We supply magnetically levitated turbomolecular pumps to makers of etch and deposition tools.
Each pump needs a controller: a mains-powered box that floats the rotor, runs it up, watches it and stops it.

1. Volume and price: 1,000 a year, a middle-priced industrial unit. Reliability comes before the last saving.
2. Fit: a rack bay 220 mm wide and 150 mm high, on rails that carry the weight, held by four M4 front screws at 160 x 136 mm. It must also stand on a bench. Depth at most 480 mm over everything except the mating plugs.
3. Mass: 11 kg at most.
4. Supply: 200 to 240 V, 50/60 Hz, 10 A at most, including 250 W at mains voltage for the pump's heater.
5. Motor: three-phase, up to 700 W. Its windings lie in low-pressure air or argon, so no more than 120 V between wires or to earth.
6. Bearings: ten magnets in five opposed pairs, at 24 V. Each pair shares 2 A, and all five may need full force together. The pump has five position sensors and a rotation sensor.
7. Stopping: the rotor stores 350 kJ and must stop within 30 minutes. If mains fails, it must float until slow enough for its touchdown bearings.
8. One failed speed measurement must not hide an overspeed.
9. Existing cables, all at the rear: mains, round bayonet, three pins; motor, 1 1/8-18 thread; heater, 1 1/4-18 thread; remote DC-37; serial DE-9; bearings DD-50; earth M4.
10. Surroundings: clean-room air up to 40 °C, wiped with alcohol. IP20. Earth bond 0.1 ohm or less.
11. Start, stop and readable status at the front. The supply switch, at the rear, must not be knocked on while someone works there.
12. The maker is a sheet-metal and electronics shop. There is no money for moulds or casting dies, and wiring may take 40 minutes a unit at most.

The designer's answer:

**What the pump asks of the supply**

At full load the motor takes 700 W. The bearings take 5 pairs x 2 A x 24 V = 240 W, and the control board 1.2 A x 24 V = 29 W. I allow 190 W for losses, an estimate to be tested. That makes about 1,160 W, so I rate the electronics at 1,200 W. With the heater, the worst input current is 1,450 W / 200 V = 7.3 A, provided the current follows the voltage. A plain rectifier and capacitor, at a power factor near 0.65, would bring the total to about 10 A and leave nothing spare. So a boost stage shapes the current and holds a 380 V bus.

**Keeping the motor under 120 V**

Driving the motor straight from 380 V would exceed the limit more than three times. Instead, two bought isolated converters of 48 V and 600 W stand in series and make a 96 V link. They can give 1,200 W, against about 1,000 W for motor, bearings and controls. The link rises to 105 V in braking. A third converter makes 24 V from the link, at 300 W / 24 V = 12.5 A. The five magnet pairs and the control board need 11.2 A.

**Stopping with and without mains**

Stopping 350 kJ in 30 minutes needs 194 W on average. A flat 47 ohm resistor takes 105² / 47 = 235 W, and 350 kJ / 235 W is 25 minutes.

For a mains failure I weigh a battery. Feeding 240 W for 25 minutes takes 100 Wh, or at least 3 kg of lead-acid cells, which would push a 9.6 kg box past 11 kg. The rotor already holds the energy, so the motor generates into the link and the 24 V converter runs from there, down to 43 V. If the motor's voltage at full speed about fills the link, plain rectification reaches 43 V at 45% speed. Below that the inverter must step the voltage up through the windings. That has to be proved on a pump.

**Two storeys in a half-width bay**

The control and bearing boards are each 388 mm long, and side by side they fill the floor. Their D-sub sockets solder straight into them at the rear. The power stage needs a deck 322 mm long. In line with the boards it would make a box of some 710 mm, against 480 allowed, so the deck goes above them. There are 20 mm between the floor boards and the deck, and 49 mm between the power board and the cover for tall parts. The steel deck also shields the signals from the power stage.

**Moving the heat**

A closed case would be quieter and cleaner. Its top and sides are about 0.19 m², and at 10 W/m²K and a 40 K rise they shed 76 W. That is not enough, so a fan draws air from front to rear.

The D-subs reach 25 mm up the rear wall and leave just under 100 mm above them. A 120 mm fan does not fit; a 92 mm one does. I count on 50 m³/h, to be tested, which warms by about 14 K with the 190 W of losses and the control board's 29 W.

The heat sink is an aluminium 6063 extrusion, 262 mm long and 170 wide over its fins. The 29 fins point down onto the deck, which closes them into 28 ducts of 4 x 26 mm. The devices lie on top, under the power board. The braking resistor sits at the air outlet, behind them, so its heat does not blow over them. A thermistor near the hot end derates the drive, and a separate 100 °C thermostat can shut the inverter off. A polycarbonate baffle closes the case around the fin mouths. With it, I estimate that two fifths of the air passes through the fins, still to be tested. Without it, far more would take the open way over the power board.

**A case of punched and bent sheet**

Chassis, cover, both end panels and deck are DC01 steel, all 1.2 mm thick, so one stock and one bend radius serve them. They are nickel-plated: the screwed laps conduct, and the surface takes alcohol. Paint would insulate those laps.

A turret punch and press brake suit 1,000 a year without dedicated dies. The cover has no collars or bridges, so it is laser-cut before bending. The punch also forms tapped collars, which give M3 screws 2.3 mm of thread, and lanced bridges that take cable ties. The wall screws are flush, because the cover's sides pass 0.3 mm from the walls.

The front panel is 3 mm aluminium 5052, laser-cut and anodised, 212 x 145 mm. Its 46 slots of 24 x 4 mm open about 4,260 mm², against 3,140 mm² in the rear grille. Insulator, baffle and overlay are cut with steel-rule dies, which are cheap. Fan, connectors, converters, filter and feet are bought, so nothing needs a mould.

**A switch that stays off**

The supply switch is a 10 A two-pole rocker breaker. Beside it, a stainless channel turns through 35° on a post. Closed, its lower flange lies over the half of the rocker that must rise. A wave washer, squeezed from 0.7 to 0.4 mm, holds the guard where it is set, and one pin between its flanges stops it at both ends. It prevents a knock, but it is no padlock.

**Two views of speed**

The drive processor works out speed from the motor's currents. The control board counts pulses from the rotation sensor, passed on by the bearing board. Either can stop the inverter.

**Wires and order of assembly**

Mains runs along the right wall, motor wires along the left, and low voltage ahead of the baffle.

1. Press standoffs into the chassis, fit the feet and lay in the floor boards, loose.
2. Load the rear panel with sockets, breaker, guard and fan. Slide it over the D-subs, fit the jack posts, then tighten the boards where the sockets have drawn them.
3. Build the power stage on its deck at the bench. The devices are screwed down first and soldered last, so their leads carry no strain.
4. Slide the deck in from the front to two stops in the walls and screw it from both sides.
5. Connect and tie the power wires from above, then fit the baffle and the low-voltage wires.
6. Plug in the keypad, close the front and fit the cover.

**Check against the brief**

1. Price: not costed. Volume: met, the processes suit 1,000 a year.
2. Fit: met in the rack with the feet off, since the panel is 212 x 145 mm. On its feet the unit stands 152 mm high. Depth is met, at about 430 mm from lamps to heater cap.
3. Mass: met, 9.6 kg.
4. Supply: met by calculation, 7.3 A at 200 V.
5. Motor: 700 W is within the converters' rating. The voltage is 105 V by calculation while the brake works; switching peaks and a failed brake are to be tested. Without the brake the link climbs while the motor generates more than the 24 V converter takes, so the inverter needs a cut-off below 120 V.
6. Bearings: current not yet shown. The 11.2 A leaves 1.3 A of the 12.5 A for the bearing board's own circuits and the sensors, whose draw has to be worked out. Levitation is to be tested with the pump.
7. Stopping: 25 minutes by calculation; braking at low speed and floating through a mains failure are to be tested.
8. Overspeed: two separate measurements are provided; the trips are to be tested.
9. Cables: met, all seven connections are at the rear.
10. IP20: met, the widest air slots are 4 mm, against a limit of 12.5 mm. Temperatures at 40 °C, the earth bond and wiping with alcohol are to be tested.
11. Front controls: met, with four keys, four lamps and a display. Guard: I estimate that it stops the rocker after about 4.5° of its 18°, to be tested.
12. Tooling: met, with no mould or casting die, though the heat sink's section needs an extrusion die. Wiring: estimated at 29 minutes, to be tested.

Weak spots remain. The baffle ends 1.4 mm above the floor boards, so they get little air over their tops. Their losses and temperatures have to be worked out before release; if they run too hot, the baffle needs slots below the deck. Drawing out the deck means removing front and baffle and freeing the power wires. The bus must be left to discharge before service, and anyone who opens the case sooner could touch up to 380 V. The power board therefore needs a bleed resistor across the bus capacitors. That need is still missed, and the model doesn't have the resistor. At 100 kohm it would take 380² / 100,000 = 1.4 W and bring up to 1,600 µF below 60 V in 5 minutes. Before release, the capacitors' total and the resistor's place on the board have to be worked out, and the time measured. A turning rotor also feeds the motor link, and can hold it above 60 V for longer than those 5 minutes, so it must stand still before the mains is unplugged. The warning label on the cover reads "Stop the pump and wait until the rotor stands still. Then unplug the mains and wait 5 minutes before opening". A long screw put into a foot's thread can reach a board 8 mm above the underside, so the label on the underside reads "Foot threads: M4 x 6 screws only".

design.py (build123d, millimetres) builds the pieces and their assembly, and ends with product, the parts list, where each made piece names the folder of its shop programs. Its other words: bodies: what moves as one, the first standing still; joins: how the copies of a body hold; joints: a tree, each at 0 in the pose drawn; after: joints that move first; holds_by: the pair that keeps a setting, or hand, or load; loose: taken away before the rest moves; flexible: thin and springy; stops: copies that meet at the end of a range; order: each copy with the way it comes from, and how far; show: about six seconds of the product at work; comes_out: pulls right out; yearly: how many are made in a year; spec: the ratings, loads, sizes and flows of such a product; harnesses: wires and cables with their ends, holds and runs, cut to length. Part 1 of 2:

FILE: design.py
"""Half-rack controller for a magnetically levitated turbomolecular pump."""
from math import cos, radians, sin, tan

from build123d import *


# Case: x from the back of the front panel, heights from the underside of the chassis
L, W, H = 408, 210, 127
T, R = 1.2, 1.2  # sheet, inside bend radius
BEND = R + T
WALL_Y = W / 2 - T - 0.3  # outside of the chassis walls
REAR_X = L - T
FLOOR_L = REAR_X - 1  # the walls end short of the bend in the cover's side lip
END_W, FLANGE = 202, 15  # front frame and rear panel
SKIRT, LIP, LIP_FROM, MITRE = 117, 5, -33, 0.3  # cover: sides, rear lips, start of the top lip, gap between lips
TONGUE_W, TONGUE_L = 196, 2
WALL_H, RAIL_W, RAIL_L = H - T - BEND - 1, 20, 40  # walls inside the cover, and the tab for its fifth screw
BRIDGE = (20, 3, 2.5)  # lanced in the walls, for cable ties and as stops
# Each tie bridge lies along its wires, behind the side of the cover: side, x, height, turn
TIES = {"keypad": (-1, 35, 70, 90), "mains": (-1, 285, 108, 0), "inlet": (-1, 355, 51, 0),
        "motor front": (1, 255, 114, 0), "motor rear": (1, 320, 108, 0)}
COLLAR_H = {2: 0, 3: 1.1, 4: 1.3}
CSK = (6.3, 4.8)  # countersink and hole for an undercut M3 head
CLEAR = {2: 2.4, 3: 3.4, 4: 4.5}
FRONT_SCREWS = [(8, -56.5), (8, 56.5)]
REAR_TOP_SCREWS = [(397, -39), (399.5, 57)]
REAR_FLOOR_SCREWS = [(400, y) for y in (-88.5, 0, 88.5)]
RAIL_SCREW = (283, 91)
RAIL_X = (RAIL_SCREW[0] - RAIL_L / 2, RAIL_SCREW[0] + RAIL_L / 2)
FEET = [(x, y) for x in (50, 353.5) for y in (-75, 75)]
FOOT_D, FOOT_H, FOOT_WEB = 26, 16, 3
LABEL_T, LABEL_R, WINDOW_R = 0.15, 0.8, 1.5
LABELS = {"warning": (116, 122), "weight": (27.5, 87), "floor": (46, 122), "shock": (10, 10), "serial": (25, 4.5)}
LABEL_AT = {"warning": (72, 0), "weight": (144.5, 0), "floor": (206, 0), "shock": (-20.5, 78), "serial": (-13.5, 29.5)}

# Boards on the floor
PCB_T, PCB_HOLE, STANDOFF_D, BOARD_Z = 1.6, 3.2, 4.2, 8
BOARD_X = (17, 405)
CONTROL_Y, BEARING_Y = (-99, 13), (16, 99)
CONTROL_HOLES = [(25, -87), (148.5, -21), (295, -91), (320.5, -8.5)]
BEARING_HOLES = [(24, 93), (114, 28.5), (134.5, 44.5), (206, 93), (360, 28.5), (368, 93)]
# Plugs and programming headers stand ahead of the deck or behind it, where a hand reaches them with the cover and front off
CONTROL_PLUGS = {"supply": (26, -68), "keypad": (28, -20), "bearing": (41, 2), "drive": (41, -20), "program": (27, -3), "fan": (382, -22)}
BEARING_PLUGS = {"supply": (26, 76), "control": (41, 27), "program": (27, 40)}
BOARD_RESTS, REST_D = [(34, -9), (34, 31)], 8  # under those plugs

# Rear: (y, height)
FAN, FAN_SIZE, FAN_T, FAN_HOLES = (52, 76.5), 92, 25, 82.5
FAN_HEAD, GUARD_WIRE = (7, 2.6), 1.6  # JIS B 1111 pan head
SLOT_L, SLOT_W, SLOT_PITCH = 25, 3, (5, 27)
GRILLE = [(FAN[0] + column * SLOT_PITCH[0], FAN[1] + row * SLOT_PITCH[1]) for column in range(-8, 9)
          for row in ((-1, 0, 1) if abs(column) < 6 else (-0.5, 0.5) if abs(column) < 8 else (0,))]
# Round receptacles: centre, flange, hole square, shell, panel hole; the mains and heater plugs are 32.5 and 34.4 across at most
INLET = ((-84, 51), 33, 26, 25, 26)  # bayonet shell, 3 pins
HEATER = ((-48.5, 51), 37, 29.4, 31.75, 30)  # 1 1/4-18 UNEF thread and hole square of MIL-DTL-5015 size 20, on a short shell
MOTOR = ((-11.5, 100.5), 34, 27, 28.58, 27)  # 1 1/8-18 UNEF thread and hole square of MIL-DTL-5015 size 18, on a short shell
SOCKET_FLANGE, SOCKET_L, SOCKET_BACK, INSERT_SEAT, CONTACT_R = 2.5, 13, 18, 3, 5
CAP_D, CAP_L, CAP_TOP, CAP_PITCH, SWIVEL_D, EYE_T = 34.4, 10, SOCKET_L + 2, 1.411, 5, 0.5
# IEC 60807 D-subs: y, contacts in each row, post spacing, shell, flange height
REMOTE = (-62, (19, 18), 63.5, (54.8, 7.9), 12.6)
SERIAL = (-4, (5, 4), 25, (16.3, 7.9), 12.6)
BEARINGS = (52, (17, 16, 17), 61.1, (52.4, 10.7), 15.4)
DSUBS = (REMOTE, SERIAL, BEARINGS)
DSUB_PITCH, DSUB_DEEP, DSUB_SHELL, SHELL_T, POST_D, POST_HOLE = (2.77, 2.84), 16, 6.2, 0.5, 2.85, 3.4  # 4-40 UNC posts
DSUB_EDGE = 7.7  # from the edge of the board to the nearest row of pins
BREAKER, BREAKER_HOLE, BREAKER_WINDOW, BREAKER_DEEP, ROCKER_AXIS, ROCKER_THROW = (-85.5, 96.5), (22, 46), (24, 48), 42, -6.5, 18
BREAKER_TABS, TAB, TAB_L = [(x, y) for y in (-15, 15) for x in (-6, 6)], (6.3, 0.8), 8
EARTH_SCREW, EARTH_STUD, STUD_CSK, CLINCH_D, LOCK_T = (-6, 77.5), (-18, 72), (8.1, 6.4), 5.4, 0.8
RING_T, RING_L, BARREL_D, EARTH_NUT_H = 0.8, 17, 4.5, 4.5  # ring terminals on the stud
BLANK, BLANK_SIZE, SPARE_PORT, BLANK_PITCH = (-13.5, 48), (13.5, 21), (11, 19), 25
PLATE_Y, PLATE_H, PLATE_NOTCH, PLATE_STEP = (-END_W / 2, -28), (32, 123), -63.5, 72.5
FINGERS, FINGER_W = [(-38, 81.5), (-38, 114)], 6
PIVOT, POST_H, SHOULDER_D, SHOULDER_L = (-57, 97), 9.5, 4, 1.6
WAVE_D, WAVE_T, WAVE_H = 8, 0.2, SHOULDER_L - T  # the wave washer as the shoulder squeezes it, from 0.7 when free
GUARD_Z = POST_H + SHOULDER_L  # underside of the guard, which the wave washer holds against the screw's head
GUARD_W, GUARD_NOSE, GUARD_TAIL, GUARD_OPEN = 14, 26, 10, 45
GUARD_SWING, TONGUE = 35, (16, 12)  # swing to closed, tongue of the switch plate under the post
GUARD_UPPER, GUARD_LOWER, GUARD_DEEP, LEAD_IN = (-8, 18.5), (7, GUARD_NOSE), 6.6, 1  # flanges under its edges
EAR_X, EAR_L, EAR_ANGLE, EAR_CHAMFERS = (-GUARD_TAIL, 5), 9.5, 30, (2, 5.5)
GUARD_HOLE, PIN_D = SHOULDER_D + 0.25, 3
PIN_REACH = (GUARD_W / 2 - T - PIN_D / 2) / sin(radians(GUARD_SWING / 2))
PIN_ANGLE = radians(GUARD_OPEN - GUARD_SWING / 2)
STOP_PIN = (PIVOT[0] - PIN_REACH * cos(PIN_ANGLE), PIVOT[1] - PIN_REACH * sin(PIN_ANGLE))

# Front: (-y, height)
PANEL_W, PANEL_H, PANEL_T, PANEL_R = 212, 145, 3, 3  # for half a bay of 150, three units of a JIS rack
RACK_HOLES, RACK_D = [(x, H / 2 + y) for x in (-80, 80) for y in (-68, 68)], 4.5
PANEL_STUDS = [(x, y) for x in (-93, 93) for y in (20, 107)]
VENTS, VENT = [(7.5 * column, y) for column in range(-11, 12) for y in (29, 57)], (24, 4)
AIR_WINDOW = ((0, 43), (172, 54))
KEYPAD, KEYPAD_X, KEYPAD_Y, KEYPAD_DEEP = (0, 97), (-85, 85), (73, 121), 14  # the keys lie flush with the panel
KEYPAD_HOLES = [(x, KEYPAD[1] + y) for x in (-80, 24, 80) for y in (-19, 19)]
KEYPAD_WINDOW, OVERLAY_SIZE, KEYPAD_PLUG = (150, 28), (196, 46), (78, 97)
DISPLAY, DISPLAY_WINDOW, PANE, PANE_T = (-34, 97), (66, 16), (74, 24), 1
DISPLAY_PINS = [(2.54 * k - 32, 15.5) for k in range(16)] + [(x, y) for x in (-37.5, 37.5) for y in (-15.5, 15.5)]  # 80 x 36 module: header, corner posts
KEYS, KEY_D, KEY_BASE, KEY_TRAVEL = [(x, 89) for x in (16, 32, 48, 64)], 10, 4, 0.5
KEY_LEGS = [(x, y, 1.3) for y in (2.5, -2.5) for x in (-6.25, 6.25)]  # the holes of a 12 x 12 tactile switch
KEY_NAMES = ("start", "stop", "reset", "select")
LAMPS, LAMP_D = [(x, 107) for x, _ in KEYS], 3  # power, accelerating, normal, alarm
KEY_HOLE, LAMP_HOLE = KEY_D + 1.2, LAMP_D + 1.2

# Deck: its flanges run on the floor, beside the boards, as far as a stop in each wall
DECK_X, DECK_Z, DECK_FLANGE, DECK_PLAY = (50, 372), 31.2, 29.4, 0.3
DECK_Y = WALL_Y - T - DECK_PLAY
DECK_SCREWS, DECK_STOP = [(x, 23) for x in (70, 211, 352)], (DECK_X[1] + DECK_PLAY + BRIDGE[1] / 2, 19)
FILTER, FILTER_SIZE, FILTER_HOLES = (351, -54), (42, 60, 30), [(0, -35), (0, 35)]
FILTER_TABS, LUG_T = [Pos(x, y, FILTER_SIZE[2]) for x, y in ((14, -13), (14, 0), (-14, -13), (-14, 0), (14, 13))], 1.5  # line, load, earth
# P-clips on posts take the weight of the wires off the solder cups; the heater's post is also the filter's second screw
MOTOR_POST, MOTOR_POST_H, HEATER_POST_H = (342, 25), 70, 40
MOTOR_CLIP_D, HEATER_CLIP_D, CLIP_W, CLIP_T, CLIP_REACH = 7, 5, 9.5, 1, 10.5

# Power stage, measured from the middle of the power board; every screw meets the sink between two fins
POWER_SIZE, SPACER_H, INSULATOR_T, INSULATOR_HOLE = (206, 192), 10, 0.5, 8
POWER_X, POWER_Y = ((-size / 2, size / 2) for size in POWER_SIZE)
SINK_X, SINK_H, SINK_BASE, SINK_FOOT = (-106, 156), 34, 8, (12, 3)
FINS, FIN_PITCH, FIN_T = 29, 6, 2
SINK, SINK_W = (DECK_X[0] - SINK_X[0], 0), (FINS - 1) * FIN_PITCH + FIN_T
SINK_HOLES = [(x, side * (SINK_W + SINK_FOOT[0]) / 2) for x in (-70, 120) for side in (-1, 1)]
SPACERS = [(28, 81), (97, 81), (97, -15), (97, -81), (14, -69), (-97, -81)]  # the first earths the motor link
RESISTOR, RESISTOR_SIZE, RESISTOR_HOLES = (131, 0), (50, 138, 14), [(x, y) for x in (-15, 15) for y in (-75, 75)]  # at the air outlet
RESISTOR_TABS = [Pos(x, 55, RESISTOR_SIZE[2]) for x in (-8, 8)]
# Packages: body (sizes, middle from the screw), leads (x, y, hole in the board), screws
GBU = (22, 18.5, 3.5, -5.5), [(5.08 * k, -19, 1.6) for k in (-1.5, -0.5, 0.5, 1.5)], [(0, 0)]
TO3P = (15.5, 26.5, 5.5, -9), [(5.45 * k, -26, 1.6) for k in (-1, 0, 1)], [(0, 0)]
TO3P_DIODE = TO3P[0], TO3P[1][::2], TO3P[2]
TO220 = (10, 16, 4.5, -5), [(x, -17, 1.3) for x in (-2.54, 2.54)], [(0, 0)]
SDIP25 = ((44.4, 22, 5.5, 0),
          [(x - 20.85, -11.77, 1.2) for x in (0, 2.35, 5.95, 8.3, 10.65, 14.25, 16.6, 20.2, 22.55, 24.9, 28.5, 30.85, 34.45, 36.8, 39.15, 41.5)]
          + [(x - 20.85, 13.46, 1.6) for x in (41.45, 36.75, 32.05, 27.35, 20.85, 14.35, 9.65, 4.95, 0.25)], [(-19.65, 0), (19.65, 0)])
DEVICES = {"Rectifier": ((44, -57), GBU), "Boost switch": ((-28, -45), TO3P), "Boost diode": ((-47, -45), TO3P_DIODE),
           "Link diode": ((8, 57), TO3P_DIODE), "Brake switch": ((93, 69), TO3P), "Inverter module": ((56, 63), SDIP25),
           "Thermostat": ((24.5, 57), TO220), "Thermistor": ((93, 21), TO220)}
LEAD, WASHERS, ACCESS_HOLE = (2, 0.6), (6, 1.2), 6.8  # a lead's shoulder; the device screws pass the power board with their washers
# Half bricks: two in series make the 96 V motor link, and the third makes 24 V from that
BRICKS, BRICK, BRICK_PITCH = [(-68, -3), (-4, -3), (-59, 57)], (61, 57.9, 12.7), (50.8, 48.26)
BRICK_HOLES = [(x * BRICK_PITCH[0] / 2, y * BRICK_PITCH[1] / 2) for x in (-1, 1) for y in (-1, 1)]
BRICK_PINS = ([(2.54 * k, -BRICK_PITCH[1] / 2, 1.3) for k in (7, 3, -7)]  # plus, remote, minus in; minus, sense, trim, sense, plus out
              + [(2.54 * k, BRICK_PITCH[1] / 2, 2.4 if abs(k) == 7 else 1.3) for k in (-7, -3, 0, 3, 7)])
POCKETS, POCKET_R, POCKET_DEEP = [((-36, -3), (129, 62)), ((-59, 53), (65, 72))], 7, BRICK[2] - SPACER_H
POWER_PLUGS = {"mains": (97, -58), "heater": (97, -32), "motor": (56, 89), "brake": (81, 89), "supply": (-96.5, 86), "control": (-97, 68)}
# The baffle closes the case round the mouth of the fins: (y, height)
BAFFLE, BAFFLE_SIZE, BAFFLE_T = (0, 68), (203, 114), 1
BAFFLE_SCREWS, BAFFLE_TAP = [(y, DECK_Z + SINK_H - SINK_BASE / 2) for y in (-60, 60)], 9
BAFFLE_WINDOWS = [((0, DECK_Z + (SINK_H - SINK_BASE) / 2), (SINK_W - 2 * FIN_T, SINK_H - SINK_BASE)),
                  ((-58, 104), (30, 14)), ((77, 104), (38, 14))]  # fins; air for choke and reservoirs; the low-voltage wires and their plugs
ANCHORS, ANCHOR_HOLE = [(y, 70) for y in (45, 0, -45, 86)], 4.8  # push-in tie anchors, between the sink and the power board
ANCHOR_TURNS = (0, 0, 0, 90)  # three lead across to the control board, one down to the bearing board
ANCHOR_HEAD, ANCHOR_SLOT, ANCHOR_BARB = (8, 6, 4), (4, 1.5), (0.4, 2.5)

UP = (Align.CENTER, Align.CENTER, Align.MIN)
DOWN = (Align.CENTER, Align.CENTER, Align.MAX)
OVER = Rot(180, 0, 0)
BARREL_END = Pos(RING_L, 0, BARREL_D / 2) * Rot(Y=90)


def square(centre, pitch):
    return [(centre[0] + x * pitch / 2, centre[1] + y * pitch / 2) for x in (-1, 1) for y in (-1, 1)]


def shifted(centre, points):
    return [(centre[0] + x, centre[1] + y, *rest) for x, y, *rest in points]


def dsub_centre(dsub):
    return dsub[0], BOARD_Z + PCB_T + dsub[4] / 2


def dsub_posts(dsub):
    return shifted(dsub_centre(dsub), [(-dsub[2] / 2, 0), (dsub[2] / 2, 0)])


def dsub_locks(dsub):
    """The holes in the board for its two board locks."""
    return [(BOARD_X[1] - DSUB_EDGE - (len(dsub[1]) - 1) * DSUB_PITCH[1] / 2, y) for y, _ in dsub_posts(dsub)]


def dsub_window(dsub):
    return dsub[3][0] + 2.5, dsub[3][1] + 3.5


JACK_POSTS = [p for dsub in DSUBS for p in dsub_posts(dsub)]
FAN_SCREWS = square(FAN, FAN_HOLES)
SOCKET_SCREWS = [p for socket in (INLET, HEATER) for p in square(socket[0], socket[2])]
MOTOR_SCREWS = square(MOTOR[0], MOTOR[2])
BLANK_SCREWS = shifted(BLANK, [(0, -BLANK_PITCH / 2), (0, BLANK_PITCH / 2)])
DECK_COLLARS = shifted(FILTER, FILTER_HOLES) + shifted(SINK, SINK_HOLES) + [MOTOR_POST]
DEVICE_SCREWS = [p for place, (_, _, screws) in DEVICES.values() for p in shifted(place, screws)]
BRICK_SCREWS = [p for place in BRICKS for p in shifted(place, BRICK_HOLES)]
SINK_THREADS = SPACERS + DEVICE_SCREWS + BRICK_SCREWS + shifted(RESISTOR, RESISTOR_HOLES)
POWER_LEADS = [p for place, (_, leads, _) in DEVICES.values() for p in shifted(place, leads)] + [p for place in BRICKS for p in shifted(place, BRICK_PINS)]
INSULATOR_WINDOWS = [((x, y + middle), (wide + 2, long + 2)) for (x, y), ((wide, long, _, middle), _, _) in DEVICES.values()]
FRONT_COLLARS = [(-y, x) for x, y in FRONT_SCREWS]
REAR_TOP_COLLARS = [(y, REAR_X - x) for x, y in REAR_TOP_SCREWS]
REAR_FLOOR_COLLARS = [(y, REAR_X - x) for x, y in REAR_FLOOR_SCREWS]
REAR_WINDOWS = [(BREAKER, BREAKER_WINDOW), (BLANK, SPARE_PORT)] + [(dsub_centre(dsub), dsub_window(dsub)) for dsub in DSUBS]
REAR_HOLES = [(CLEAR[4], FAN_SCREWS), (POST_HOLE, JACK_POSTS), (CLINCH_D, [EARTH_SCREW])] + [(socket[4], [socket[0]]) for socket in (INLET, HEATER, MOTOR)]
REAR_COLLARS = [(2, BLANK_SCREWS), (3, SOCKET_SCREWS + MOTOR_SCREWS + FINGERS + [PIVOT])]


def folded(line, start, end, plane=Plane.YZ):
    """Sheet bent along a mid-thickness line, from start to end across the plane."""
    with BuildPart() as sheet:
        with BuildSketch(plane.offset(start)):
            with BuildLine():
                FilletPolyline(line, radius=R + T / 2)
            trace(line_width=T)
        extrude(amount=end - start, dir=plane.z_dir)
    return sheet.part


def collars(d, places):
    """Tapped collars that rise along z from each place on the sheet."""
    with Locations(*places):
        if COLLAR_H[d]:
            Cylinder((d + T) / 2, COLLAR_H[d], align=UP)
        Cylinder(d / 2, 3 * T, mode=Mode.SUBTRACT)


def holes(d, places, depth=PANEL_T):
    with Locations(*places):
        Hole(d / 2, depth)


def countersinks(places, size=CSK):
    with Locations(*places):
        CounterSinkHole(size[1] / 2, size[0] / 2, T, 90)


def window(centre, size):
    with Locations(centre):
        Box(*size, 2 * PANEL_T, mode=Mode.SUBTRACT)


# ---- Case


def make_cover():
    side, lip, corner, leg = W / 2 - T / 2, L - T / 2, W / 2 - BEND, LIP - BEND
    with BuildPart() as cover:
        add(folded([(-side, -SKIRT), (-side, -T / 2), (side, -T / 2), (side, -SKIRT)], TONGUE_L, L - BEND))
        with Locations((TONGUE_L / 2, 0)):
            Box(TONGUE_L, TONGUE_W, T, align=DOWN)
        add(folded([(L - LIP, -T / 2), (lip, -T / 2), (lip, -LIP)], MITRE - corner, -LIP_FROM, Plane.XZ))
        add(folded([(L - LIP, side), (lip, side), (lip, W / 2 - LIP)], -SKIRT, -BEND - MITRE, Plane.XY))
        with BuildSketch(Plane.YZ.offset(REAR_X)):
            Polygon((corner - MITRE - leg, -LIP), (corner - leg, -LIP - MITRE), (corner, -BEND - MITRE), (corner - MITRE, -BEND), align=None)
            Polygon((LIP_FROM, -BEND), (LIP_FROM, -LIP), (LIP_FROM + leg, -LIP), align=None)
        extrude(amount=T, mode=Mode.SUBTRACT)
        countersinks(FRONT_SCREWS + REAR_TOP_SCREWS + [RAIL_SCREW])
    return cover.part


def wall_places(y, spots, sides=(-1, 1)):
    """Each (x, height) on the walls, facing out."""
    return [Plane((x, side * y, z), x_dir=(1, 0, 0), z_dir=(0, side, 0)).location for side in sides for x, z in spots]


def bridge_place(side, x, z, turn):
    return wall_places(WALL_Y - T, [(x, z)], [side])[0] * OVER * Rot(Z=turn)


def bridge_strip():
    long, wide, high = BRIDGE
    top = [(-long / 2, 0), (high - long / 2, high), (long / 2 - high, high), (long / 2, 0)]
    with BuildPart() as strip:
        with BuildSketch(Plane.XZ):
            Polygon(*[(x, z - T) for x, z in top], *top[::-1], align=None)
        extrude(amount=wide / 2, both=True)
    return strip.part


def make_chassis():
    wall, rail, strip = WALL_Y - T / 2, H - T - T / 2, bridge_strip()
    with BuildPart() as chassis:
        add(folded([(-wall, WALL_H), (-wall, T / 2), (wall, T / 2), (wall, WALL_H)], 0, FLOOR_L))
        add(folded([(wall, WALL_H - T), (wall, rail), (WALL_Y - RAIL_W, rail)], *RAIL_X))
        with Locations(*[bridge_place(*spot) for spot in TIES.values()], *[bridge_place(side, *DECK_STOP, 90) for side in (-1, 1)]):
            Box(*BRIDGE[:2], T, align=DOWN, mode=Mode.SUBTRACT)
            add(strip)
        collars(4, [(x, y, T) for x, y in FEET])
        collars(3, [Pos(*RAIL_SCREW, H - 2 * T) * OVER])
        holes(STANDOFF_D, CONTROL_HOLES + BEARING_HOLES)
        countersinks([Pos(x, y) * OVER for x, y in FRONT_SCREWS + REAR_FLOOR_SCREWS] + wall_places(WALL_Y, DECK_SCREWS))
    return chassis.part


def end_channel(top, bottom):
    """An end of the case, face on z = 0; top and bottom: (across, depth) of the collars in its flanges."""
    low, high = T + T / 2, H - T - T / 2
    with BuildPart() as channel:
        add(folded([(low, -FLANGE), (low, -T / 2), (high, -T / 2), (high, -FLANGE)], -END_W / 2, END_W / 2))
        collars(3, [Pos(x, H - 2 * T, -deep) * Rot(X=90) for x, deep in top] + [Pos(x, 2 * T, -deep) * Rot(X=-90) for x, deep in bottom])
    return channel.part


def make_front_frame():
    with BuildPart() as frame:
        add(end_channel(FRONT_COLLARS, FRONT_COLLARS))
        window(*AIR_WINDOW)
        window(KEYPAD, KEYPAD_WINDOW)
        holes(STANDOFF_D, KEYPAD_HOLES)
        holes(CLEAR[3], PANEL_STUDS)
    return frame.part


def make_rear_panel():
    with BuildPart() as panel:
        add(end_channel(REAR_TOP_COLLARS, REAR_FLOOR_COLLARS))
        with BuildSketch():
            with Locations(*GRILLE):
                SlotOverall(SLOT_L, SLOT_W, rotation=90)
        extrude(amount=-T, mode=Mode.SUBTRACT)
        for centre, size in REAR_WINDOWS:
            window(centre, size)
        for d, places in REAR_HOLES:
            holes(d, places)
        for d, places in REAR_COLLARS:
            collars(d, [Pos(x, y, -T) * OVER for x, y in places])
        countersinks([EARTH_STUD], STUD_CSK)
    return panel.part


def control_openings():
    """The display, keys and lamps, through the front panel and its overlay."""
    with BuildSketch() as openings:
        with Locations(DISPLAY):
            RectangleRounded(*DISPLAY_WINDOW, WINDOW_R)
        with Locations(*KEYS):
            Circle(KEY_HOLE / 2)
        with Locations(*LAMPS):
            Circle(LAMP_HOLE / 2)
    return openings.sketch


def make_front_panel():
    with BuildPart() as panel:
        with BuildSketch():
            with Locations((0, H / 2)):
                RectangleRounded(PANEL_W, PANEL_H, PANEL_R)
            add(control_openings(), mode=Mode.SUBTRACT)
            with Locations(*VENTS):
                SlotOverall(*VENT, rotation=90, mode=Mode.SUBTRACT)
        extrude(amount=PANEL_T)
        holes(RACK_D, RACK_HOLES)
        holes(PIN_D, PANEL_STUDS)
    return panel.part


def make_overlay():
    with BuildPart() as overlay:
        with BuildSketch():
            with Locations(KEYPAD):
                RectangleRounded(*OVERLAY_SIZE, WINDOW_R)
            add(control_openings(), mode=Mode.SUBTRACT)
        extrude(amount=LABEL_T)
    return overlay.part


def make_window():
    with BuildPart() as pane:
        with BuildSketch():
            RectangleRounded(*PANE, WINDOW_R)
        extrude(amount=PANE_T)
    return pane.part


def make_label(kind):
    with BuildPart() as label:
        with BuildSketch():
            RectangleRounded(*LABELS[kind], LABEL_R)
        extrude(amount=LABEL_T)
    return label.part


# ---- Breaker guard and rear plates


def make_switch_plate():
    (left, right), (low, high) = PLATE_Y, PLATE_H
    with BuildPart() as plate:
        with BuildSketch() as outline:
            Polygon((left, low), (right, low), (right, PLATE_STEP), (PLATE_NOTCH, PLATE_STEP), (PLATE_NOTCH, high), (left, high), align=None)
            for x, y in FINGERS:
                with Locations((PLATE_NOTCH, y)):
                    Rectangle(x - PLATE_NOTCH, FINGER_W, align=(Align.MIN, Align.CENTER))
            chamfer([v for v in outline.vertices() if abs(v.X - PLATE_NOTCH) < 0.1 and v.Y < high - 1], 2)
            fillet([v for v in outline.vertices() if v.Y in (low, high) or abs(v.X - right) < 0.1], 1)
            with Locations(*FINGERS):
                Circle(FINGER_W / 2 + 0.5)
            with Locations(Pos(*PIVOT) * Rot(Z=GUARD_OPEN) * Pos(-TONGUE[0] / 2, 0)):
                SlotCenterToCenter(*TONGUE)
        extrude(amount=T)
        window(BREAKER, BREAKER_HOLE)
        for socket in (INLET, HEATER):
            holes(socket[4], [socket[0]])
        holes(CLEAR[3], SOCKET_SCREWS + FINGERS + [PIVOT])
        holes(PIN_D, [STOP_PIN])
    return plate.part


def make_guard():
    """A channel on its pivot, nose toward +x: the stop pin stands between the flanges, and the lower one blocks the rocker."""
    side, flat, slope = GUARD_W / 2 - T / 2, GUARD_W / 2 - BEND, radians(EAR_ANGLE)
    knee = flat + (R + T / 2) * tan(slope / 2)
    with BuildPart() as guard:
        with BuildSketch():
            with Locations(((GUARD_NOSE - GUARD_TAIL) / 2, 0)):
                Rectangle(GUARD_NOSE + GUARD_TAIL, 2 * flat)
        extrude(amount=T)
        for y, span in ((-side, GUARD_UPPER), (side, GUARD_LOWER)):
            add(folded([(0, T / 2), (y, T / 2), (y, T - GUARD_DEEP)], *span))
        add(folded([(0, T / 2), (knee, T / 2), (knee + EAR_L * cos(slope), T / 2 + EAR_L * sin(slope))], *EAR_X))
        tip = guard.edges().filter_by(lambda e: abs(e.length - T) < 0.01).group_by(Axis.Y)[-1].sort_by(Axis.X)
        chamfer(tip[0], EAR_CHAMFERS[0])
        chamfer(tip[1], EAR_CHAMFERS[1])
        chamfer(guard.edges().filter_by(Axis.Y).group_by(Axis.Z)[0].sort_by(Axis.X)[-1], LEAD_IN)
        holes(GUARD_HOLE, [(0, 0)])
    return guard.part


def make_blanking_plate():
    with BuildPart() as plate:
        with BuildSketch():
            RectangleRounded(*BLANK_SIZE, 1)
            SlotCenterToCenter(BLANK_PITCH, 5.5, rotation=90)
        extrude(amount=T)
        holes(CLEAR[2], [(0, -BLANK_PITCH / 2), (0, BLANK_PITCH / 2)])
    return plate.part


# ---- Inside


def make_deck():
    side, top, low = DECK_Y - T / 2, DECK_Z - T / 2, DECK_Z - DECK_FLANGE
    with BuildPart() as deck:
        add(folded([(-side, low), (-side, top), (side, top), (side, low)], *DECK_X))
        collars(4, [Pos(x, y, DECK_Z - T) * OVER for x, y in DECK_COLLARS])
        collars(3, [place * OVER for place in wall_places(DECK_Y - T, DECK_SCREWS)])
    return deck.part


def cut_outs(windows, radius):
    for centre, size in windows:
        with Locations(centre):
            RectangleRounded(*size, radius, mode=Mode.SUBTRACT)


def make_baffle():
    with BuildPart() as baffle:
        with BuildSketch():
            with Locations(BAFFLE):
                RectangleRounded(*BAFFLE_SIZE, WINDOW_R)
            cut_outs(BAFFLE_WINDOWS, WINDOW_R)
        extrude(amount=BAFFLE_T)
        holes(CLEAR[3], BAFFLE_SCREWS)
        holes(ANCHOR_HOLE, ANCHORS)
    return baffle.part


def sink_section():
    with BuildSketch() as section:
        with Locations((0, SINK_H - SINK_BASE / 2)):
            Rectangle(SINK_W, SINK_BASE)
        with Locations((0, SINK_H / 2)), GridLocations(FIN_PITCH, 0, FINS, 1):
            Rectangle(FIN_T, SINK_H)
        with Locations((0, SINK_FOOT[1] / 2)), GridLocations(SINK_W + SINK_FOOT[0], 0, 2, 1):
            Rectangle(*SINK_FOOT)
        fillet(section.vertices(), 0.5)
    return section.sketch


def make_heat_sink():
    with BuildPart() as sink:
        extrude(Plane.YZ.offset(SINK_X[0]) * sink_section(), amount=SINK_X[1] - SINK_X[0])
        with BuildSketch(Plane.XY.offset(SINK_H)):  # the bricks lie deeper, so that the board rests on them
            for centre, size in POCKETS:
                with Locations(centre):
                    RectangleRounded(*size, POCKET_R)
        extrude(amount=-POCKET_DEEP, mode=Mode.SUBTRACT)
        holes(3, [(x, y, SINK_H) for x, y in SINK_THREADS], SINK_BASE + 1)
        holes(3, [Pos(SINK_X[0], y, z - DECK_Z) * Rot(Y=90) for y, z in BAFFLE_SCREWS], BAFFLE_TAP)
        holes(CLEAR[4], SINK_HOLES, SINK_FOOT[1])
    return sink.part


def make_insulator():
    with BuildPart() as sheet:
        with BuildSketch():
            RectangleRounded(*POWER_SIZE, WINDOW_R)
            cut_outs(INSULATOR_WINDOWS, WINDOW_R)
            cut_outs(POCKETS, POCKET_R)
        extrude(amount=INSULATOR_T)
        holes(INSULATOR_HOLE, SPACERS)
    return sheet.part


def make_board(x, y, screws):
    with BuildPart() as board:
        with Locations((x[0], y[0])):
            Box(x[1] - x[0], y[1] - y[0], PCB_T, align=Align.MIN)
        holes(PCB_HOLE, screws)
    return board.part


def make_control_board():
    return make_board(BOARD_X, CONTROL_Y, CONTROL_HOLES + dsub_locks(REMOTE) + dsub_locks(SERIAL))


def make_bearing_board():
    return make_board(BOARD_X, BEARING_Y, BEARING_HOLES + dsub_locks(BEARINGS))


def make_power_board():
    with BuildPart() as board:
        add(make_board(POWER_X, POWER_Y, SPACERS + BRICK_SCREWS))
        holes(ACCESS_HOLE, DEVICE_SCREWS)
        for d in {lead[2] for lead in POWER_LEADS}:
            holes(d, [(x, y) for x, y, hole in POWER_LEADS if hole == d])
    return board.part


def make_keypad_board():
    return make_board(KEYPAD_X, KEYPAD_Y, KEYPAD_HOLES)


# ---- Bought parts


def cross_recess(d, top):
    with Locations((0, 0, top)):
        Box(d, d / 4, d * 0.8, mode=Mode.SUBTRACT)
        Box(d / 4, d, d * 0.8, mode=Mode.SUBTRACT)


def make_pan_screw(d, length, shoulder=0, head=None):
    wide, high = head or {2: (4, 1.6), 3: (5.6, 2.4), 4: (8, 3.1)}[d]
    with BuildPart() as screw:
        Cylinder(wide / 2, high, align=UP)
        fillet(screw.edges().sort_by(Axis.Z)[-1], high / 2)
        cross_recess(d, high)
        Cylinder(d / 2, length, align=DOWN)
        if shoulder:
            Cylinder(SHOULDER_D / 2, shoulder, align=DOWN)
    return screw.part


def make_washer_screw(length):
    """M3, with a captive spring washer and plain washer under its head."""
    screw = make_pan_screw(3, length)
    with BuildPart() as unit:
        Cylinder(WASHERS[0] / 2, WASHERS[1], align=UP)
        with Locations((0, 0, WASHERS[1])):
            add(screw)
    return unit.part


def make_flush_screw(d, length, socket=False):
    """Undercut 90 degree head, its top on z = 0."""
    with BuildPart() as screw:
        Cone(d - 0.8, d, 0.8, align=DOWN)
        Cylinder(d / 2, length, align=DOWN)
        if socket:
            with BuildSketch():
                RegularPolygon(1, 6, major_radius=False)
            extrude(amount=-1.5, mode=Mode.SUBTRACT)
        else:
            cross_recess(d * 0.85, 0)
    return screw.part


def make_ring(outside, bore, high):
    with BuildPart() as ring:
        Cylinder(outside / 2, high, align=UP)
        if bore:
            Hole(bore / 2)
    return ring.part


def make_wave_washer():
    """One wave, its two high edges on z = 0."""
    with BuildPart() as washer:
        with BuildSketch(Plane.XZ):
            with BuildLine():
                ThreePointArc((-WAVE_D / 2, -WAVE_T / 2), (0, WAVE_T / 2 - WAVE_H), (WAVE_D / 2, -WAVE_T / 2))
            trace(line_width=WAVE_T)
        extrude(amount=WAVE_D, both=True)
        Cylinder(WAVE_D / 2 - 0.05, WAVE_D, mode=Mode.INTERSECT)
        holes(4.3, [(0, 0)])
    return washer.part


def make_hexagon(flats, high, d, deep, stud=0, flange=0):
    """A nut, a flange nut, or a spacer with a threaded stud below it."""
    with BuildPart() as hexagon:
        with BuildSketch():
            RegularPolygon(flats / 2, 6, major_radius=False, rotation=30)
        extrude(amount=high)
        if flange:
            Cylinder(flange / 2, 1, align=UP)
        holes(d, [(0, 0, high)], deep)
        if stud:
            Cylinder(d / 2, stud, align=DOWN)
    return hexagon.part


def make_ring_terminal():
    with BuildPart() as terminal:
        with BuildSketch():
            Circle(4)
            Rectangle(9, 4, align=(Align.MIN, Align.CENTER))
            Circle(4.3 / 2, mode=Mode.SUBTRACT)
        extrude(amount=RING_T)
        with Locations(BARREL_END):
            Cylinder(BARREL_D / 2, 10, align=DOWN)
    return terminal.part


def make_tie_anchor():
    """A head that the tie passes through, on a barbed split stem; the wires lie along x."""
    barb, long = ANCHOR_BARB
    with BuildPart() as anchor:
        Box(*ANCHOR_HEAD, align=UP)
        with Locations((0, 0, ANCHOR_HEAD[2] / 2)):
            Box(ANCHOR_SLOT[0], ANCHOR_HEAD[1], ANCHOR_SLOT[1], mode=Mode.SUBTRACT)
        Cylinder(ANCHOR_HOLE / 2 - 0.2, BAFFLE_T, align=DOWN)
        with Locations((0, 0, -BAFFLE_T)):
            Cone(ANCHOR_HOLE / 2 - 1, ANCHOR_HOLE / 2 + barb, long, align=DOWN)
        Box(4 * barb, 2 * ANCHOR_HOLE, BAFFLE_T + long, align=DOWN, mode=Mode.SUBTRACT)
    return anchor.part


def clip_eye(bore):
    return Pos(CLIP_REACH, 0, CLIP_T - bore / 2) * Rot(X=90)


def make_clip(bore):
    """A P-clip as its screw shuts it, the eye hanging beside the post."""
    with BuildPart() as clip:
        with BuildSketch():
            Circle(CLIP_W / 2)
            Rectangle(CLIP_REACH, CLIP_W, align=(Align.MIN, Align.CENTER))
        extrude(amount=2 * CLIP_T)
        with Locations(clip_eye(bore)):
            Cylinder(bore / 2 + CLIP_T, CLIP_W)
            Hole(bore / 2)
        holes(CLEAR[4], [(0, 0)])
    return clip.part


def make_clinch_nut():
    with BuildPart() as nut:
        Cylinder(3.95, 2, align=UP)
        Cylinder(CLINCH_D / 2, 0.9, align=DOWN)
        Hole(2)
    return nut.part


def make_foot():
    with BuildPart() as foot:
        Cone(FOOT_D / 2, FOOT_D / 2 - 1.5, FOOT_H, align=UP)
        fillet(foot.edges().sort_by(Axis.Z)[-1], 1.5)
        with Locations((0, 0, FOOT_H)):
            CounterBoreHole(CLEAR[4] / 2, 6, FOOT_H - FOOT_WEB)
    return foot.part


def make_receptacle(socket, bayonet=False):
    _, flange, pitch, shell, hole = socket
    with BuildPart() as receptacle:
        with BuildSketch():
            RectangleRounded(flange, flange, 2)
        extrude(amount=SOCKET_FLANGE)
        holes(CLEAR[3], square((0, 0), pitch))
        Cylinder(shell / 2, SOCKET_L, align=UP)
        Cylinder(hole / 2 - 1, SOCKET_BACK - 5, align=DOWN)
        with Locations((0, 0, SOCKET_L)):
            CounterBoreHole(shell / 2 - 4.5, shell / 2 - 2, SOCKET_L - INSERT_SEAT)
        if bayonet:
            with Locations((0, 0, SOCKET_L - 5)), PolarLocations(shell / 2, 3, 10):
                Box(3, 3, 3)
    return receptacle.part


def make_insert(socket, contacts, pins=False):
    """The insulator in a receptacle's shell, with its contacts."""
    shell, face = socket[3], INSERT_SEAT + 2 if pins else SOCKET_L - 1
    with BuildPart() as insert:
        with Locations((0, 0, INSERT_SEAT), (0, 0, 3 - SOCKET_BACK)):
            Cylinder(shell / 2 - 2, 2, align=UP)
        with Locations((0, 0, face)):
            Cylinder(shell / 2 - 4.5, face + SOCKET_BACK - 5, align=DOWN)
            with PolarLocations(CONTACT_R, contacts):
                Cylinder(1.5, face + SOCKET_BACK, align=DOWN)
                Cylinder(1.5, 7, align=UP if pins else DOWN, mode=Mode.ADD if pins else Mode.SUBTRACT)
    return insert.part


def make_heater_cap():
    with BuildPart() as cap:
        with BuildSketch(Plane.XY.offset(CAP_TOP)):
            Circle(CAP_D / 2)
            with PolarLocations(CAP_D / 2, 48):
                Rectangle(0.8, 0.8, rotation=45, mode=Mode.SUBTRACT)
        extrude(amount=-CAP_L)
        Cylinder(HEATER[3] / 2, SOCKET_L, align=UP, mode=Mode.SUBTRACT)
        with Locations((0, 0, CAP_TOP)):
            Cylinder(SWIVEL_D / 2, 2, align=UP)
    return cap.part


def make_cap_chain():
    """Bead chain from a swivel on the cap's rivet to an eye under one of the receptacle's screws."""
    eye = HEATER[2] / 2
    path = Spline((0, -SWIVEL_D / 2 - 1.3, CAP_TOP + 1.3), (1, -15, CAP_TOP + 1.6), (7, -24, CAP_TOP - 3), (16, -20, 10), (20, -5, 9), (19.5, 6, 6),
                  (eye + 2, eye - 4.2, SOCKET_FLANGE + 1.3))
    beads = int(path.length / 2.1)
    with BuildPart() as chain:
        with Locations(*[path @ (k / beads) for k in range(beads + 1)]):
            Sphere(1.2)
        with BuildSketch(Plane.XY.offset(CAP_TOP)):
            Circle(SWIVEL_D / 2 + 1.2)
            Circle(SWIVEL_D / 2 + 0.05, mode=Mode.SUBTRACT)
        with BuildSketch(Plane.XY.offset(SOCKET_FLANGE)):
            SlotCenterPoint((eye + 1, eye - 2.1), (eye, eye), 5.6)
        extrude(amount=EYE_T)
        holes(CLEAR[3], [(eye, eye)], SOCKET_FLANGE + EYE_T)
    return chain.part


def dsub_outline(dsub, inset=0):
    with BuildSketch() as outline:
        Trapezoid(dsub[3][0] - 2 * inset, dsub[3][1] - 2 * inset, 80, rotation=180)
        fillet(outline.vertices(), 2.5 - inset)
    return outline.sketch


def make_dsub(dsub):
    """The moulded body with its contacts and the nuts for the jack posts."""
    _, rows, posts, _, high = dsub
    with BuildPart() as socket:
        with Locations((0, 0, -SHELL_T)):
            Box(posts + 5.8, high, DSUB_DEEP - SHELL_T, align=DOWN)
        extrude(dsub_outline(dsub, SHELL_T).moved(Pos(Z=-SHELL_T)), amount=DSUB_SHELL + SHELL_T, dir=(0, 0, 1))
        holes(1.3, [((k - (count - 1) / 2) * DSUB_PITCH[0], ((len(rows) - 1) / 2 - row) * DSUB_PITCH[1], DSUB_SHELL)
                    for row, count in enumerate(rows) for k in range(count)], 4)
        holes(POST_D, [(-posts / 2, 0), (posts / 2, 0)], 6)
    return socket.part


def make_dsub_shell(dsub):
    _, _, posts, _, high = dsub
    with BuildPart() as shell:
        Box(posts + 5.8, high, SHELL_T, align=DOWN)
        extrude(dsub_outline(dsub), amount=DSUB_SHELL, dir=(0, 0, 1))
        extrude(dsub_outline(dsub, SHELL_T), amount=DSUB_SHELL, both=True, mode=Mode.SUBTRACT)
        holes(POST_HOLE, [(-posts / 2, 0), (posts / 2, 0)])
    return shell.part


def make_dust_cap():
    with BuildPart() as cap:
        with BuildSketch(Plane.XY.offset(T)):
            RectangleRounded(19.5, 12.5, 3.5)
        extrude(amount=DSUB_SHELL)
        fillet(cap.faces().sort_by(Axis.Z)[-1].edges(), 1)
        extrude(dsub_outline(SERIAL), amount=DSUB_SHELL, dir=(0, 0, 1), mode=Mode.SUBTRACT)
    return cap.part


def make_breaker():
    wide, high = BREAKER_HOLE
    with BuildPart() as breaker:
        with BuildSketch():
            Rectangle(26.5, 53)
            Circle(26.4, mode=Mode.INTERSECT)
        extrude(amount=2)
        Box(wide - 0.3, high - 0.3, BREAKER_DEEP, align=DOWN)
        with BuildSketch(Plane.YZ):  # snap-in barbs
            Polygon((-high / 2 - 0.6, -T), (1 - high / 2, -8), (high / 2 - 1, -8), (high / 2 + 0.6, -T), align=None)
        extrude(amount=5, both=True)
        with Locations((0, 0, ROCKER_AXIS)):
            Box(16.4, 37, 10, align=UP, mode=Mode.SUBTRACT)
        with Locations(*[(x, y, -BREAKER_DEEP) for x, y in BREAKER_TABS]):
            Box(*TAB[::-1], TAB_L, align=DOWN)
    return breaker.part


def make_rocker():
    rise = tan(radians(ROCKER_THROW / 2))
    with BuildPart() as rocker:
        with BuildSketch(Plane.YZ):
            Polygon((0, 0), (17, 17 * rise), (15, 10.8 + 15 * rise), (0, 10.8), (-15, 10.8 + 15 * rise), (-17, 17 * rise), align=None)
        extrude(amount=8, both=True)
    return rocker.part


def make_fan_frame():
    with BuildPart() as frame:
        with BuildSketch(Plane.XY.offset(-4), Plane.XY.offset(-FAN_T)):
            RectangleRounded(FAN_SIZE, FAN_SIZE, 5)
        extrude(amount=4)
        Cylinder(FAN_SIZE / 2 - 0.5, FAN_T, align=DOWN)
        with Locations(*square((0, 0), FAN_HOLES)):
            Cylinder(4, FAN_T, align=DOWN)
        Hole(44)
        holes(CLEAR[4], square((0, 0), FAN_HOLES), FAN_T)
        Cylinder(16.5, 3, align=DOWN)
        with PolarLocations(30, 4):
            Box(30, 4, 3, align=DOWN)
        Cylinder(4, 16, align=DOWN)
    return frame.part


def make_fan_rotor():
    with BuildPart() as rotor:
        with PolarLocations(29, 7):
            Box(30, 22, 1.2, rotation=(45, 0, 0))
        Cylinder(43, 20, mode=Mode.INTERSECT)
        Cylinder(17.5, 20)
        holes(8.1, [(0, 0, 10)], 12.6)
    return rotor.part


def make_fan_guard():
    with BuildPart() as guard:
        with BuildSketch():
            for radius in (43, 35, 27, 19, 11):
                Circle(radius + GUARD_WIRE / 2)
                Circle(radius - GUARD_WIRE / 2, mode=Mode.SUBTRACT)
            for turn in (45, -45):
                Rectangle(FAN_HOLES / cos(radians(45)), GUARD_WIRE, rotation=turn)
            with Locations(*square((0, 0), FAN_HOLES)):
                Circle(CLEAR[4] / 2 + GUARD_WIRE)
        extrude(amount=GUARD_WIRE)
        holes(CLEAR[4], square((0, 0), FAN_HOLES))
    return guard.part


def make_unit(size, lugs, d, tabs):
    """A boxed unit on a base with lugs for screws of that size."""
    reach = [max(side, 2 * (max(abs(p[k]) for p in lugs) + 4.5)) for k, side in enumerate(size[:2])]
    with BuildPart() as unit:
        Box(*size, align=UP)
        Box(*reach, LUG_T, align=UP)
        holes(CLEAR[d], lugs)
        with Locations(*tabs):
            Box(*TAB, TAB_L, align=UP)
    return unit.part


def make_filter_terminal():
    """A tab in its insulating bush."""
    with BuildPart() as terminal:
        Box(10, 6, 0.8, align=UP)
        Box(*TAB, TAB_L, align=UP)
    return terminal.part


def make_power_device(body, leads, screws):
    """An insulated package that lies on the sink, its flat leads bent up through the board."""
    wide, long, thick, middle = body
    with BuildPart() as device:
        with Locations((0, middle)):
            Box(wide, long, thick, align=UP)
        for x, y, hole in leads:
            with Locations((x, (y + middle) / 2, 2.5)):
                Box(LEAD[0], abs(y - middle), LEAD[1], align=UP)
            with Locations((x, y, 2.5)):
                Box(*LEAD, SPACER_H - 2.5, align=UP)
                Box(hole - 0.5, LEAD[1], SPACER_H + PCB_T - 1.5, align=UP)
        holes(CLEAR[3], screws, thick)
    return device.part


def make_brick():
    with BuildPart() as brick:
        with BuildSketch():
            RectangleRounded(*BRICK[:2], 3)
        extrude(amount=BRICK[2])
        holes(CLEAR[3], BRICK_HOLES, BRICK[2])
        for x, y, hole in BRICK_PINS:
            with Locations((x, y, BRICK[2])):
                Cylinder(hole / 2 - 0.15, 4, align=UP)
    return brick.part


def make_display():
    with BuildPart() as display:
        with Locations(*DISPLAY_PINS):
            Box(2.54, 2.54, 2.5, align=UP)
        with Locations((0, 0, 2.5)):
            Box(80, 36, PCB_T, align=UP)
            Box(71, 24, 9, align=UP)
    return display.part


def make_key_switch():
    with BuildPart() as switch:
        Box(12, 12, KEY_BASE, align=UP)
        holes(4.1, [(0, 0, KEY_BASE)], 3)
    return switch.part


def make_key():
    with BuildPart() as key:
        Cylinder(KEY_D / 2, 12.5, align=UP)
        fillet(key.edges().sort_by(Axis.Z)[-1], 1)
        Cylinder(2, 3, align=DOWN)
    return key.part


def make_lamp():
    with BuildPart() as lamp:
        Cylinder(LAMP_D / 2, KEYPAD_DEEP + PANEL_T + 1, align=UP)
        fillet(lamp.edges().sort_by(Axis.Z)[-1], 1.4)
        Cylinder(2.5, KEYPAD_DEEP - 1, align=UP)
    return lamp.part


FLOOR = Pos(0, 0, FOOT_H)
TOP = FLOOR * Pos(0, 0, H)
REAR = FLOOR * Plane.YZ.offset(REAR_X).location
FRONT = FLOOR * Plane((0, 0, 0), x_dir=(0, -1, 0), z_dir=(-1, 0, 0)).location
KEYBOARD = FRONT * Pos(0, 0, -KEYPAD_DEEP)
DECK = FLOOR * Pos(0, 0, DECK_Z)
SEAT = DECK * Pos(*SINK, SINK_H)
MOUTH = FLOOR * Plane.YZ.offset(DECK_X[0] - BAFFLE_T).location
ANCHOR_PLACES = [MOUTH * Pos(*place) * OVER * Rot(Z=turn) for place, turn in zip(ANCHORS, ANCHOR_TURNS)]
EARTH = REAR * Pos(*EARTH_STUD, -T) * OVER
# The inlet's earth lies under a nut of its own; heater, motor and filter follow under the second
RINGS = [EARTH * Pos(Z=LOCK_T + k * RING_T + (k > 0) * EARTH_NUT_H) * Rot(Z=turn) for k, turn in enumerate((180, 110, 220, 165))]
FILTER_LUGS = [DECK * Pos(x, y, LUG_T) for x, y in shifted(FILTER, FILTER_HOLES)]

MOTOR_CLIP, HEATER_CLIP = DECK * Pos(*MOTOR_POST, MOTOR_POST_H), FILTER_LUGS[1] * Pos(Z=HEATER_POST_H) * Rot(Z=-90)
SUNK = Pos(0, 0, 3 - CSK[0] / 2)  # a flush head lies just under the face


def at(frame, points, z=0, turn=Rot()):
    return [frame * Pos(x, y, z) * turn for x, y in points]


if __name__ == "__main__":
    flush, m3x6, m3x8, m4x8 = make_flush_screw(3, 4), make_pan_screw(3, 6), make_pan_screw(3, 8), make_pan_screw(4, 8)
    m2x4, m4x6, m4x35, socket_screw = make_pan_screw(2, 4), make_pan_screw(4, 6), make_pan_screw(4, 35, head=FAN_HEAD), make_flush_screw(3, 4, socket=True)
    m3_nut, lock_nut = make_hexagon(5.5, 2.4, 3, 2.4), make_hexagon(7, 5, 4, 5)
    ring_terminal, earth_nut, anchor = make_ring_terminal(), make_hexagon(7, EARTH_NUT_H, 4, EARTH_NUT_H, flange=10), make_tie_anchor()
    standoff, long_standoff, stud = make_ring(STANDOFF_D, 3, BOARD_Z), make_ring(STANDOFF_D, 3, KEYPAD_DEEP), make_ring(PIN_D, 0, 10)
    spacer, jack_post = make_hexagon(5.5, SPACER_H, 3, 6, 5), make_hexagon(4.75, 4.8, POST_D, 4, 5)
    foot, key_switch, key, lamp = make_foot(), make_key_switch(), make_key(), make_lamp()
    brick, short_screw, long_screw, rest = make_brick(), make_washer_screw(12), make_washer_screw(20), make_ring(REST_D, 0, BOARD_Z - T)
    filter_terminal = make_filter_terminal()
    device = {name: SEAT * Pos(*place) * make_power_device(*package) for name, (place, package) in DEVICES.items()}
    assembly = Compound(children=[
        FLOOR * make_chassis(),  # Chassis-1
        TOP * make_cover(),  # Cover-1
        FRONT * make_front_frame(),  # Front frame-1
        FRONT * make_front_panel(),  # Front panel-1
        REAR * make_rear_panel(),  # Rear panel-1
        FLOOR * make_deck(),  # Deck-1
        *[p * SUNK * socket_screw for p in at(TOP, FRONT_SCREWS)],  # Cover front screw
        *[p * SUNK * flush for p in at(TOP, REAR_TOP_SCREWS + [RAIL_SCREW])],  # Cover screw
        *[p * SUNK * flush for p in at(FLOOR, FRONT_SCREWS + REAR_FLOOR_SCREWS, 0, OVER)],  # Floor screw
        *[FLOOR * p * SUNK * flush for p in wall_places(WALL_Y, DECK_SCREWS)],  # Wall screw
        *[p * foot for p in at(FLOOR, FEET, 0, OVER)],  # Foot
        *[p * m4x6 for p in at(FLOOR, FEET, -FOOT_WEB, OVER)],  # Foot screw
        TOP * Pos(*LABEL_AT["warning"]) * make_label("warning"),  # Warning label-1
        TOP * Pos(*LABEL_AT["weight"]) * make_label("weight"),  # Weight label-1
        FLOOR * Pos(*LABEL_AT["floor"]) * OVER * make_label("floor"),  # Floor label-1
        REAR * Pos(*LABEL_AT["shock"]) * make_label("shock"),  # Shock label-1
        REAR * Pos(*LABEL_AT["serial"]) * make_label("serial"),  # Serial label-1

        *[p * standoff for p in at(FLOOR, CONTROL_HOLES + BEARING_HOLES)],  # Standoff
        *[p * rest for p in at(FLOOR, BOARD_RESTS, T)],  # Board rest
        FLOOR * Pos(0, 0, BOARD_Z) * make_control_board(),  # Control board-1
        FLOOR * Pos(0, 0, BOARD_Z) * make_bearing_board(),  # Bearing board-1
        *[p * m3x6 for p in at(FLOOR, CONTROL_HOLES + BEARING_HOLES, BOARD_Z + PCB_T)],  # Board screw
        REAR * Pos(*dsub_centre(REMOTE), -T) * make_dsub(REMOTE),  # Remote socket-1
        REAR * Pos(*dsub_centre(SERIAL), -T) * make_dsub(SERIAL),  # Serial socket-1
        REAR * Pos(*dsub_centre(BEARINGS), -T) * make_dsub(BEARINGS),  # Bearing socket-1
        REAR * Pos(*dsub_centre(REMOTE), -T) * make_dsub_shell(REMOTE),  # Remote shell-1
        REAR * Pos(*dsub_centre(SERIAL), -T) * make_dsub_shell(SERIAL),  # Serial shell-1
        REAR * Pos(*dsub_centre(BEARINGS), -T) * make_dsub_shell(BEARINGS),  # Bearing shell-1
        REAR * Pos(*dsub_centre(SERIAL), -T) * make_dust_cap(),  # Dust cap-1
        *[p * jack_post for p in at(REAR, JACK_POSTS)],  # Jack post

        REAR * make_switch_plate(),  # Switch plate-1
        *[p * m3x6 for p in at(REAR, FINGERS, T)],  # Plate screw
        REAR * Pos(*INLET[0], T) * make_receptacle(INLET, bayonet=True),  # Mains inlet-1
        REAR * Pos(*INLET[0], T) * make_insert(INLET, 3, pins=True),  # Inlet insert-1
        REAR * Pos(*HEATER[0], T) * make_receptacle(HEATER),  # Heater receptacle-1
        REAR * Pos(*HEATER[0], T) * make_insert(HEATER, 4),  # Heater insert-1
        REAR * Pos(*HEATER[0], T) * make_heater_cap(),  # Heater cap-1
        REAR * Pos(*HEATER[0], T) * make_cap_chain(),  # Cap chain-1
        REAR * Pos(*MOTOR[0]) * make_receptacle(MOTOR),  # Motor receptacle-1
        REAR * Pos(*MOTOR[0]) * make_insert(MOTOR, 4),  # Motor insert-1
        *[p * m3x8 for p in at(REAR, MOTOR_SCREWS, SOCKET_FLANGE) + at(REAR, SOCKET_SCREWS[:-1], T + SOCKET_FLANGE)],  # Receptacle screw
        REAR * Pos(*SOCKET_SCREWS[-1], T + SOCKET_FLANGE + EYE_T) * m3x8,  # Receptacle screw-12
        REAR * Pos(*BREAKER, T) * make_breaker(),  # Breaker-1
        REAR * Pos(*BREAKER, T + ROCKER_AXIS) * Rot(X=ROCKER_THROW / 2) * make_rocker(),  # Breaker rocker-1
        REAR * Pos(*STOP_PIN) * stud,  # Stop pin-1
        REAR * Pos(*PIVOT, T) * make_hexagon(7, POST_H, 3, 6, 5),  # Guard post-1
        REAR * Pos(*PIVOT, GUARD_Z) * Rot(Z=GUARD_OPEN) * make_wave_washer(),  # Wave washer-1
        REAR * Pos(*PIVOT, GUARD_Z) * Rot(Z=180 + GUARD_OPEN) * make_guard(),  # Guard-1
        REAR * Pos(*PIVOT, GUARD_Z + T) * make_pan_screw(3, 6, SHOULDER_L, (7, 2.4)),  # Pivot screw-1
        REAR * Pos(*BLANK) * make_blanking_plate(),  # Blanking plate-1
        *[p * m2x4 for p in at(REAR, BLANK_SCREWS, T)],  # Blank screw
        REAR * Pos(*EARTH_SCREW) * m4x8,  # Earth screw-1
        REAR * Pos(*EARTH_SCREW, -T) * OVER * make_clinch_nut(),  # Clinch nut-1
        REAR * Pos(*EARTH_STUD, 4 - STUD_CSK[0] / 2) * make_flush_screw(4, 16),  # Earth stud-1
        EARTH * make_ring(10, 4.3, LOCK_T),  # Earth washer-1
        *[p * ring_terminal for p in RINGS],  # Earth terminal
        *[p * Pos(Z=RING_T) * earth_nut for p in (RINGS[0], RINGS[-1])],  # Earth nut
        REAR * Pos(*FAN, -T) * make_fan_frame(),  # Fan-1
        REAR * Pos(*FAN, -T - 13.5) * make_fan_rotor(),  # Fan rotor-1
        REAR * Pos(*FAN, -T - FAN_T - GUARD_WIRE) * make_fan_guard(),  # Fan guard-1
        *[p * m4x35 for p in at(REAR, FAN_SCREWS)],  # Fan screw
        *[p * lock_nut for p in at(REAR, FAN_SCREWS, -T - FAN_T - GUARD_WIRE, OVER)],  # Fan nut

        DECK * Pos(*SINK) * make_heat_sink(),  # Heat sink-1
        *[p * m4x6 for p in at(DECK, shifted(SINK, SINK_HOLES), SINK_FOOT[1])],  # Sink screw
        SEAT * make_insulator(),  # Insulator-1
        device["Rectifier"],  # Rectifier-1
        device["Boost switch"],  # Boost switch-1
        device["Boost diode"],  # Boost diode-1
        device["Link diode"],  # Link diode-1
        device["Brake switch"],  # Brake switch-1
        device["Inverter module"],  # Inverter module-1
        device["Thermistor"],  # Thermistor-1
        device["Thermostat"],  # Thermostat-1
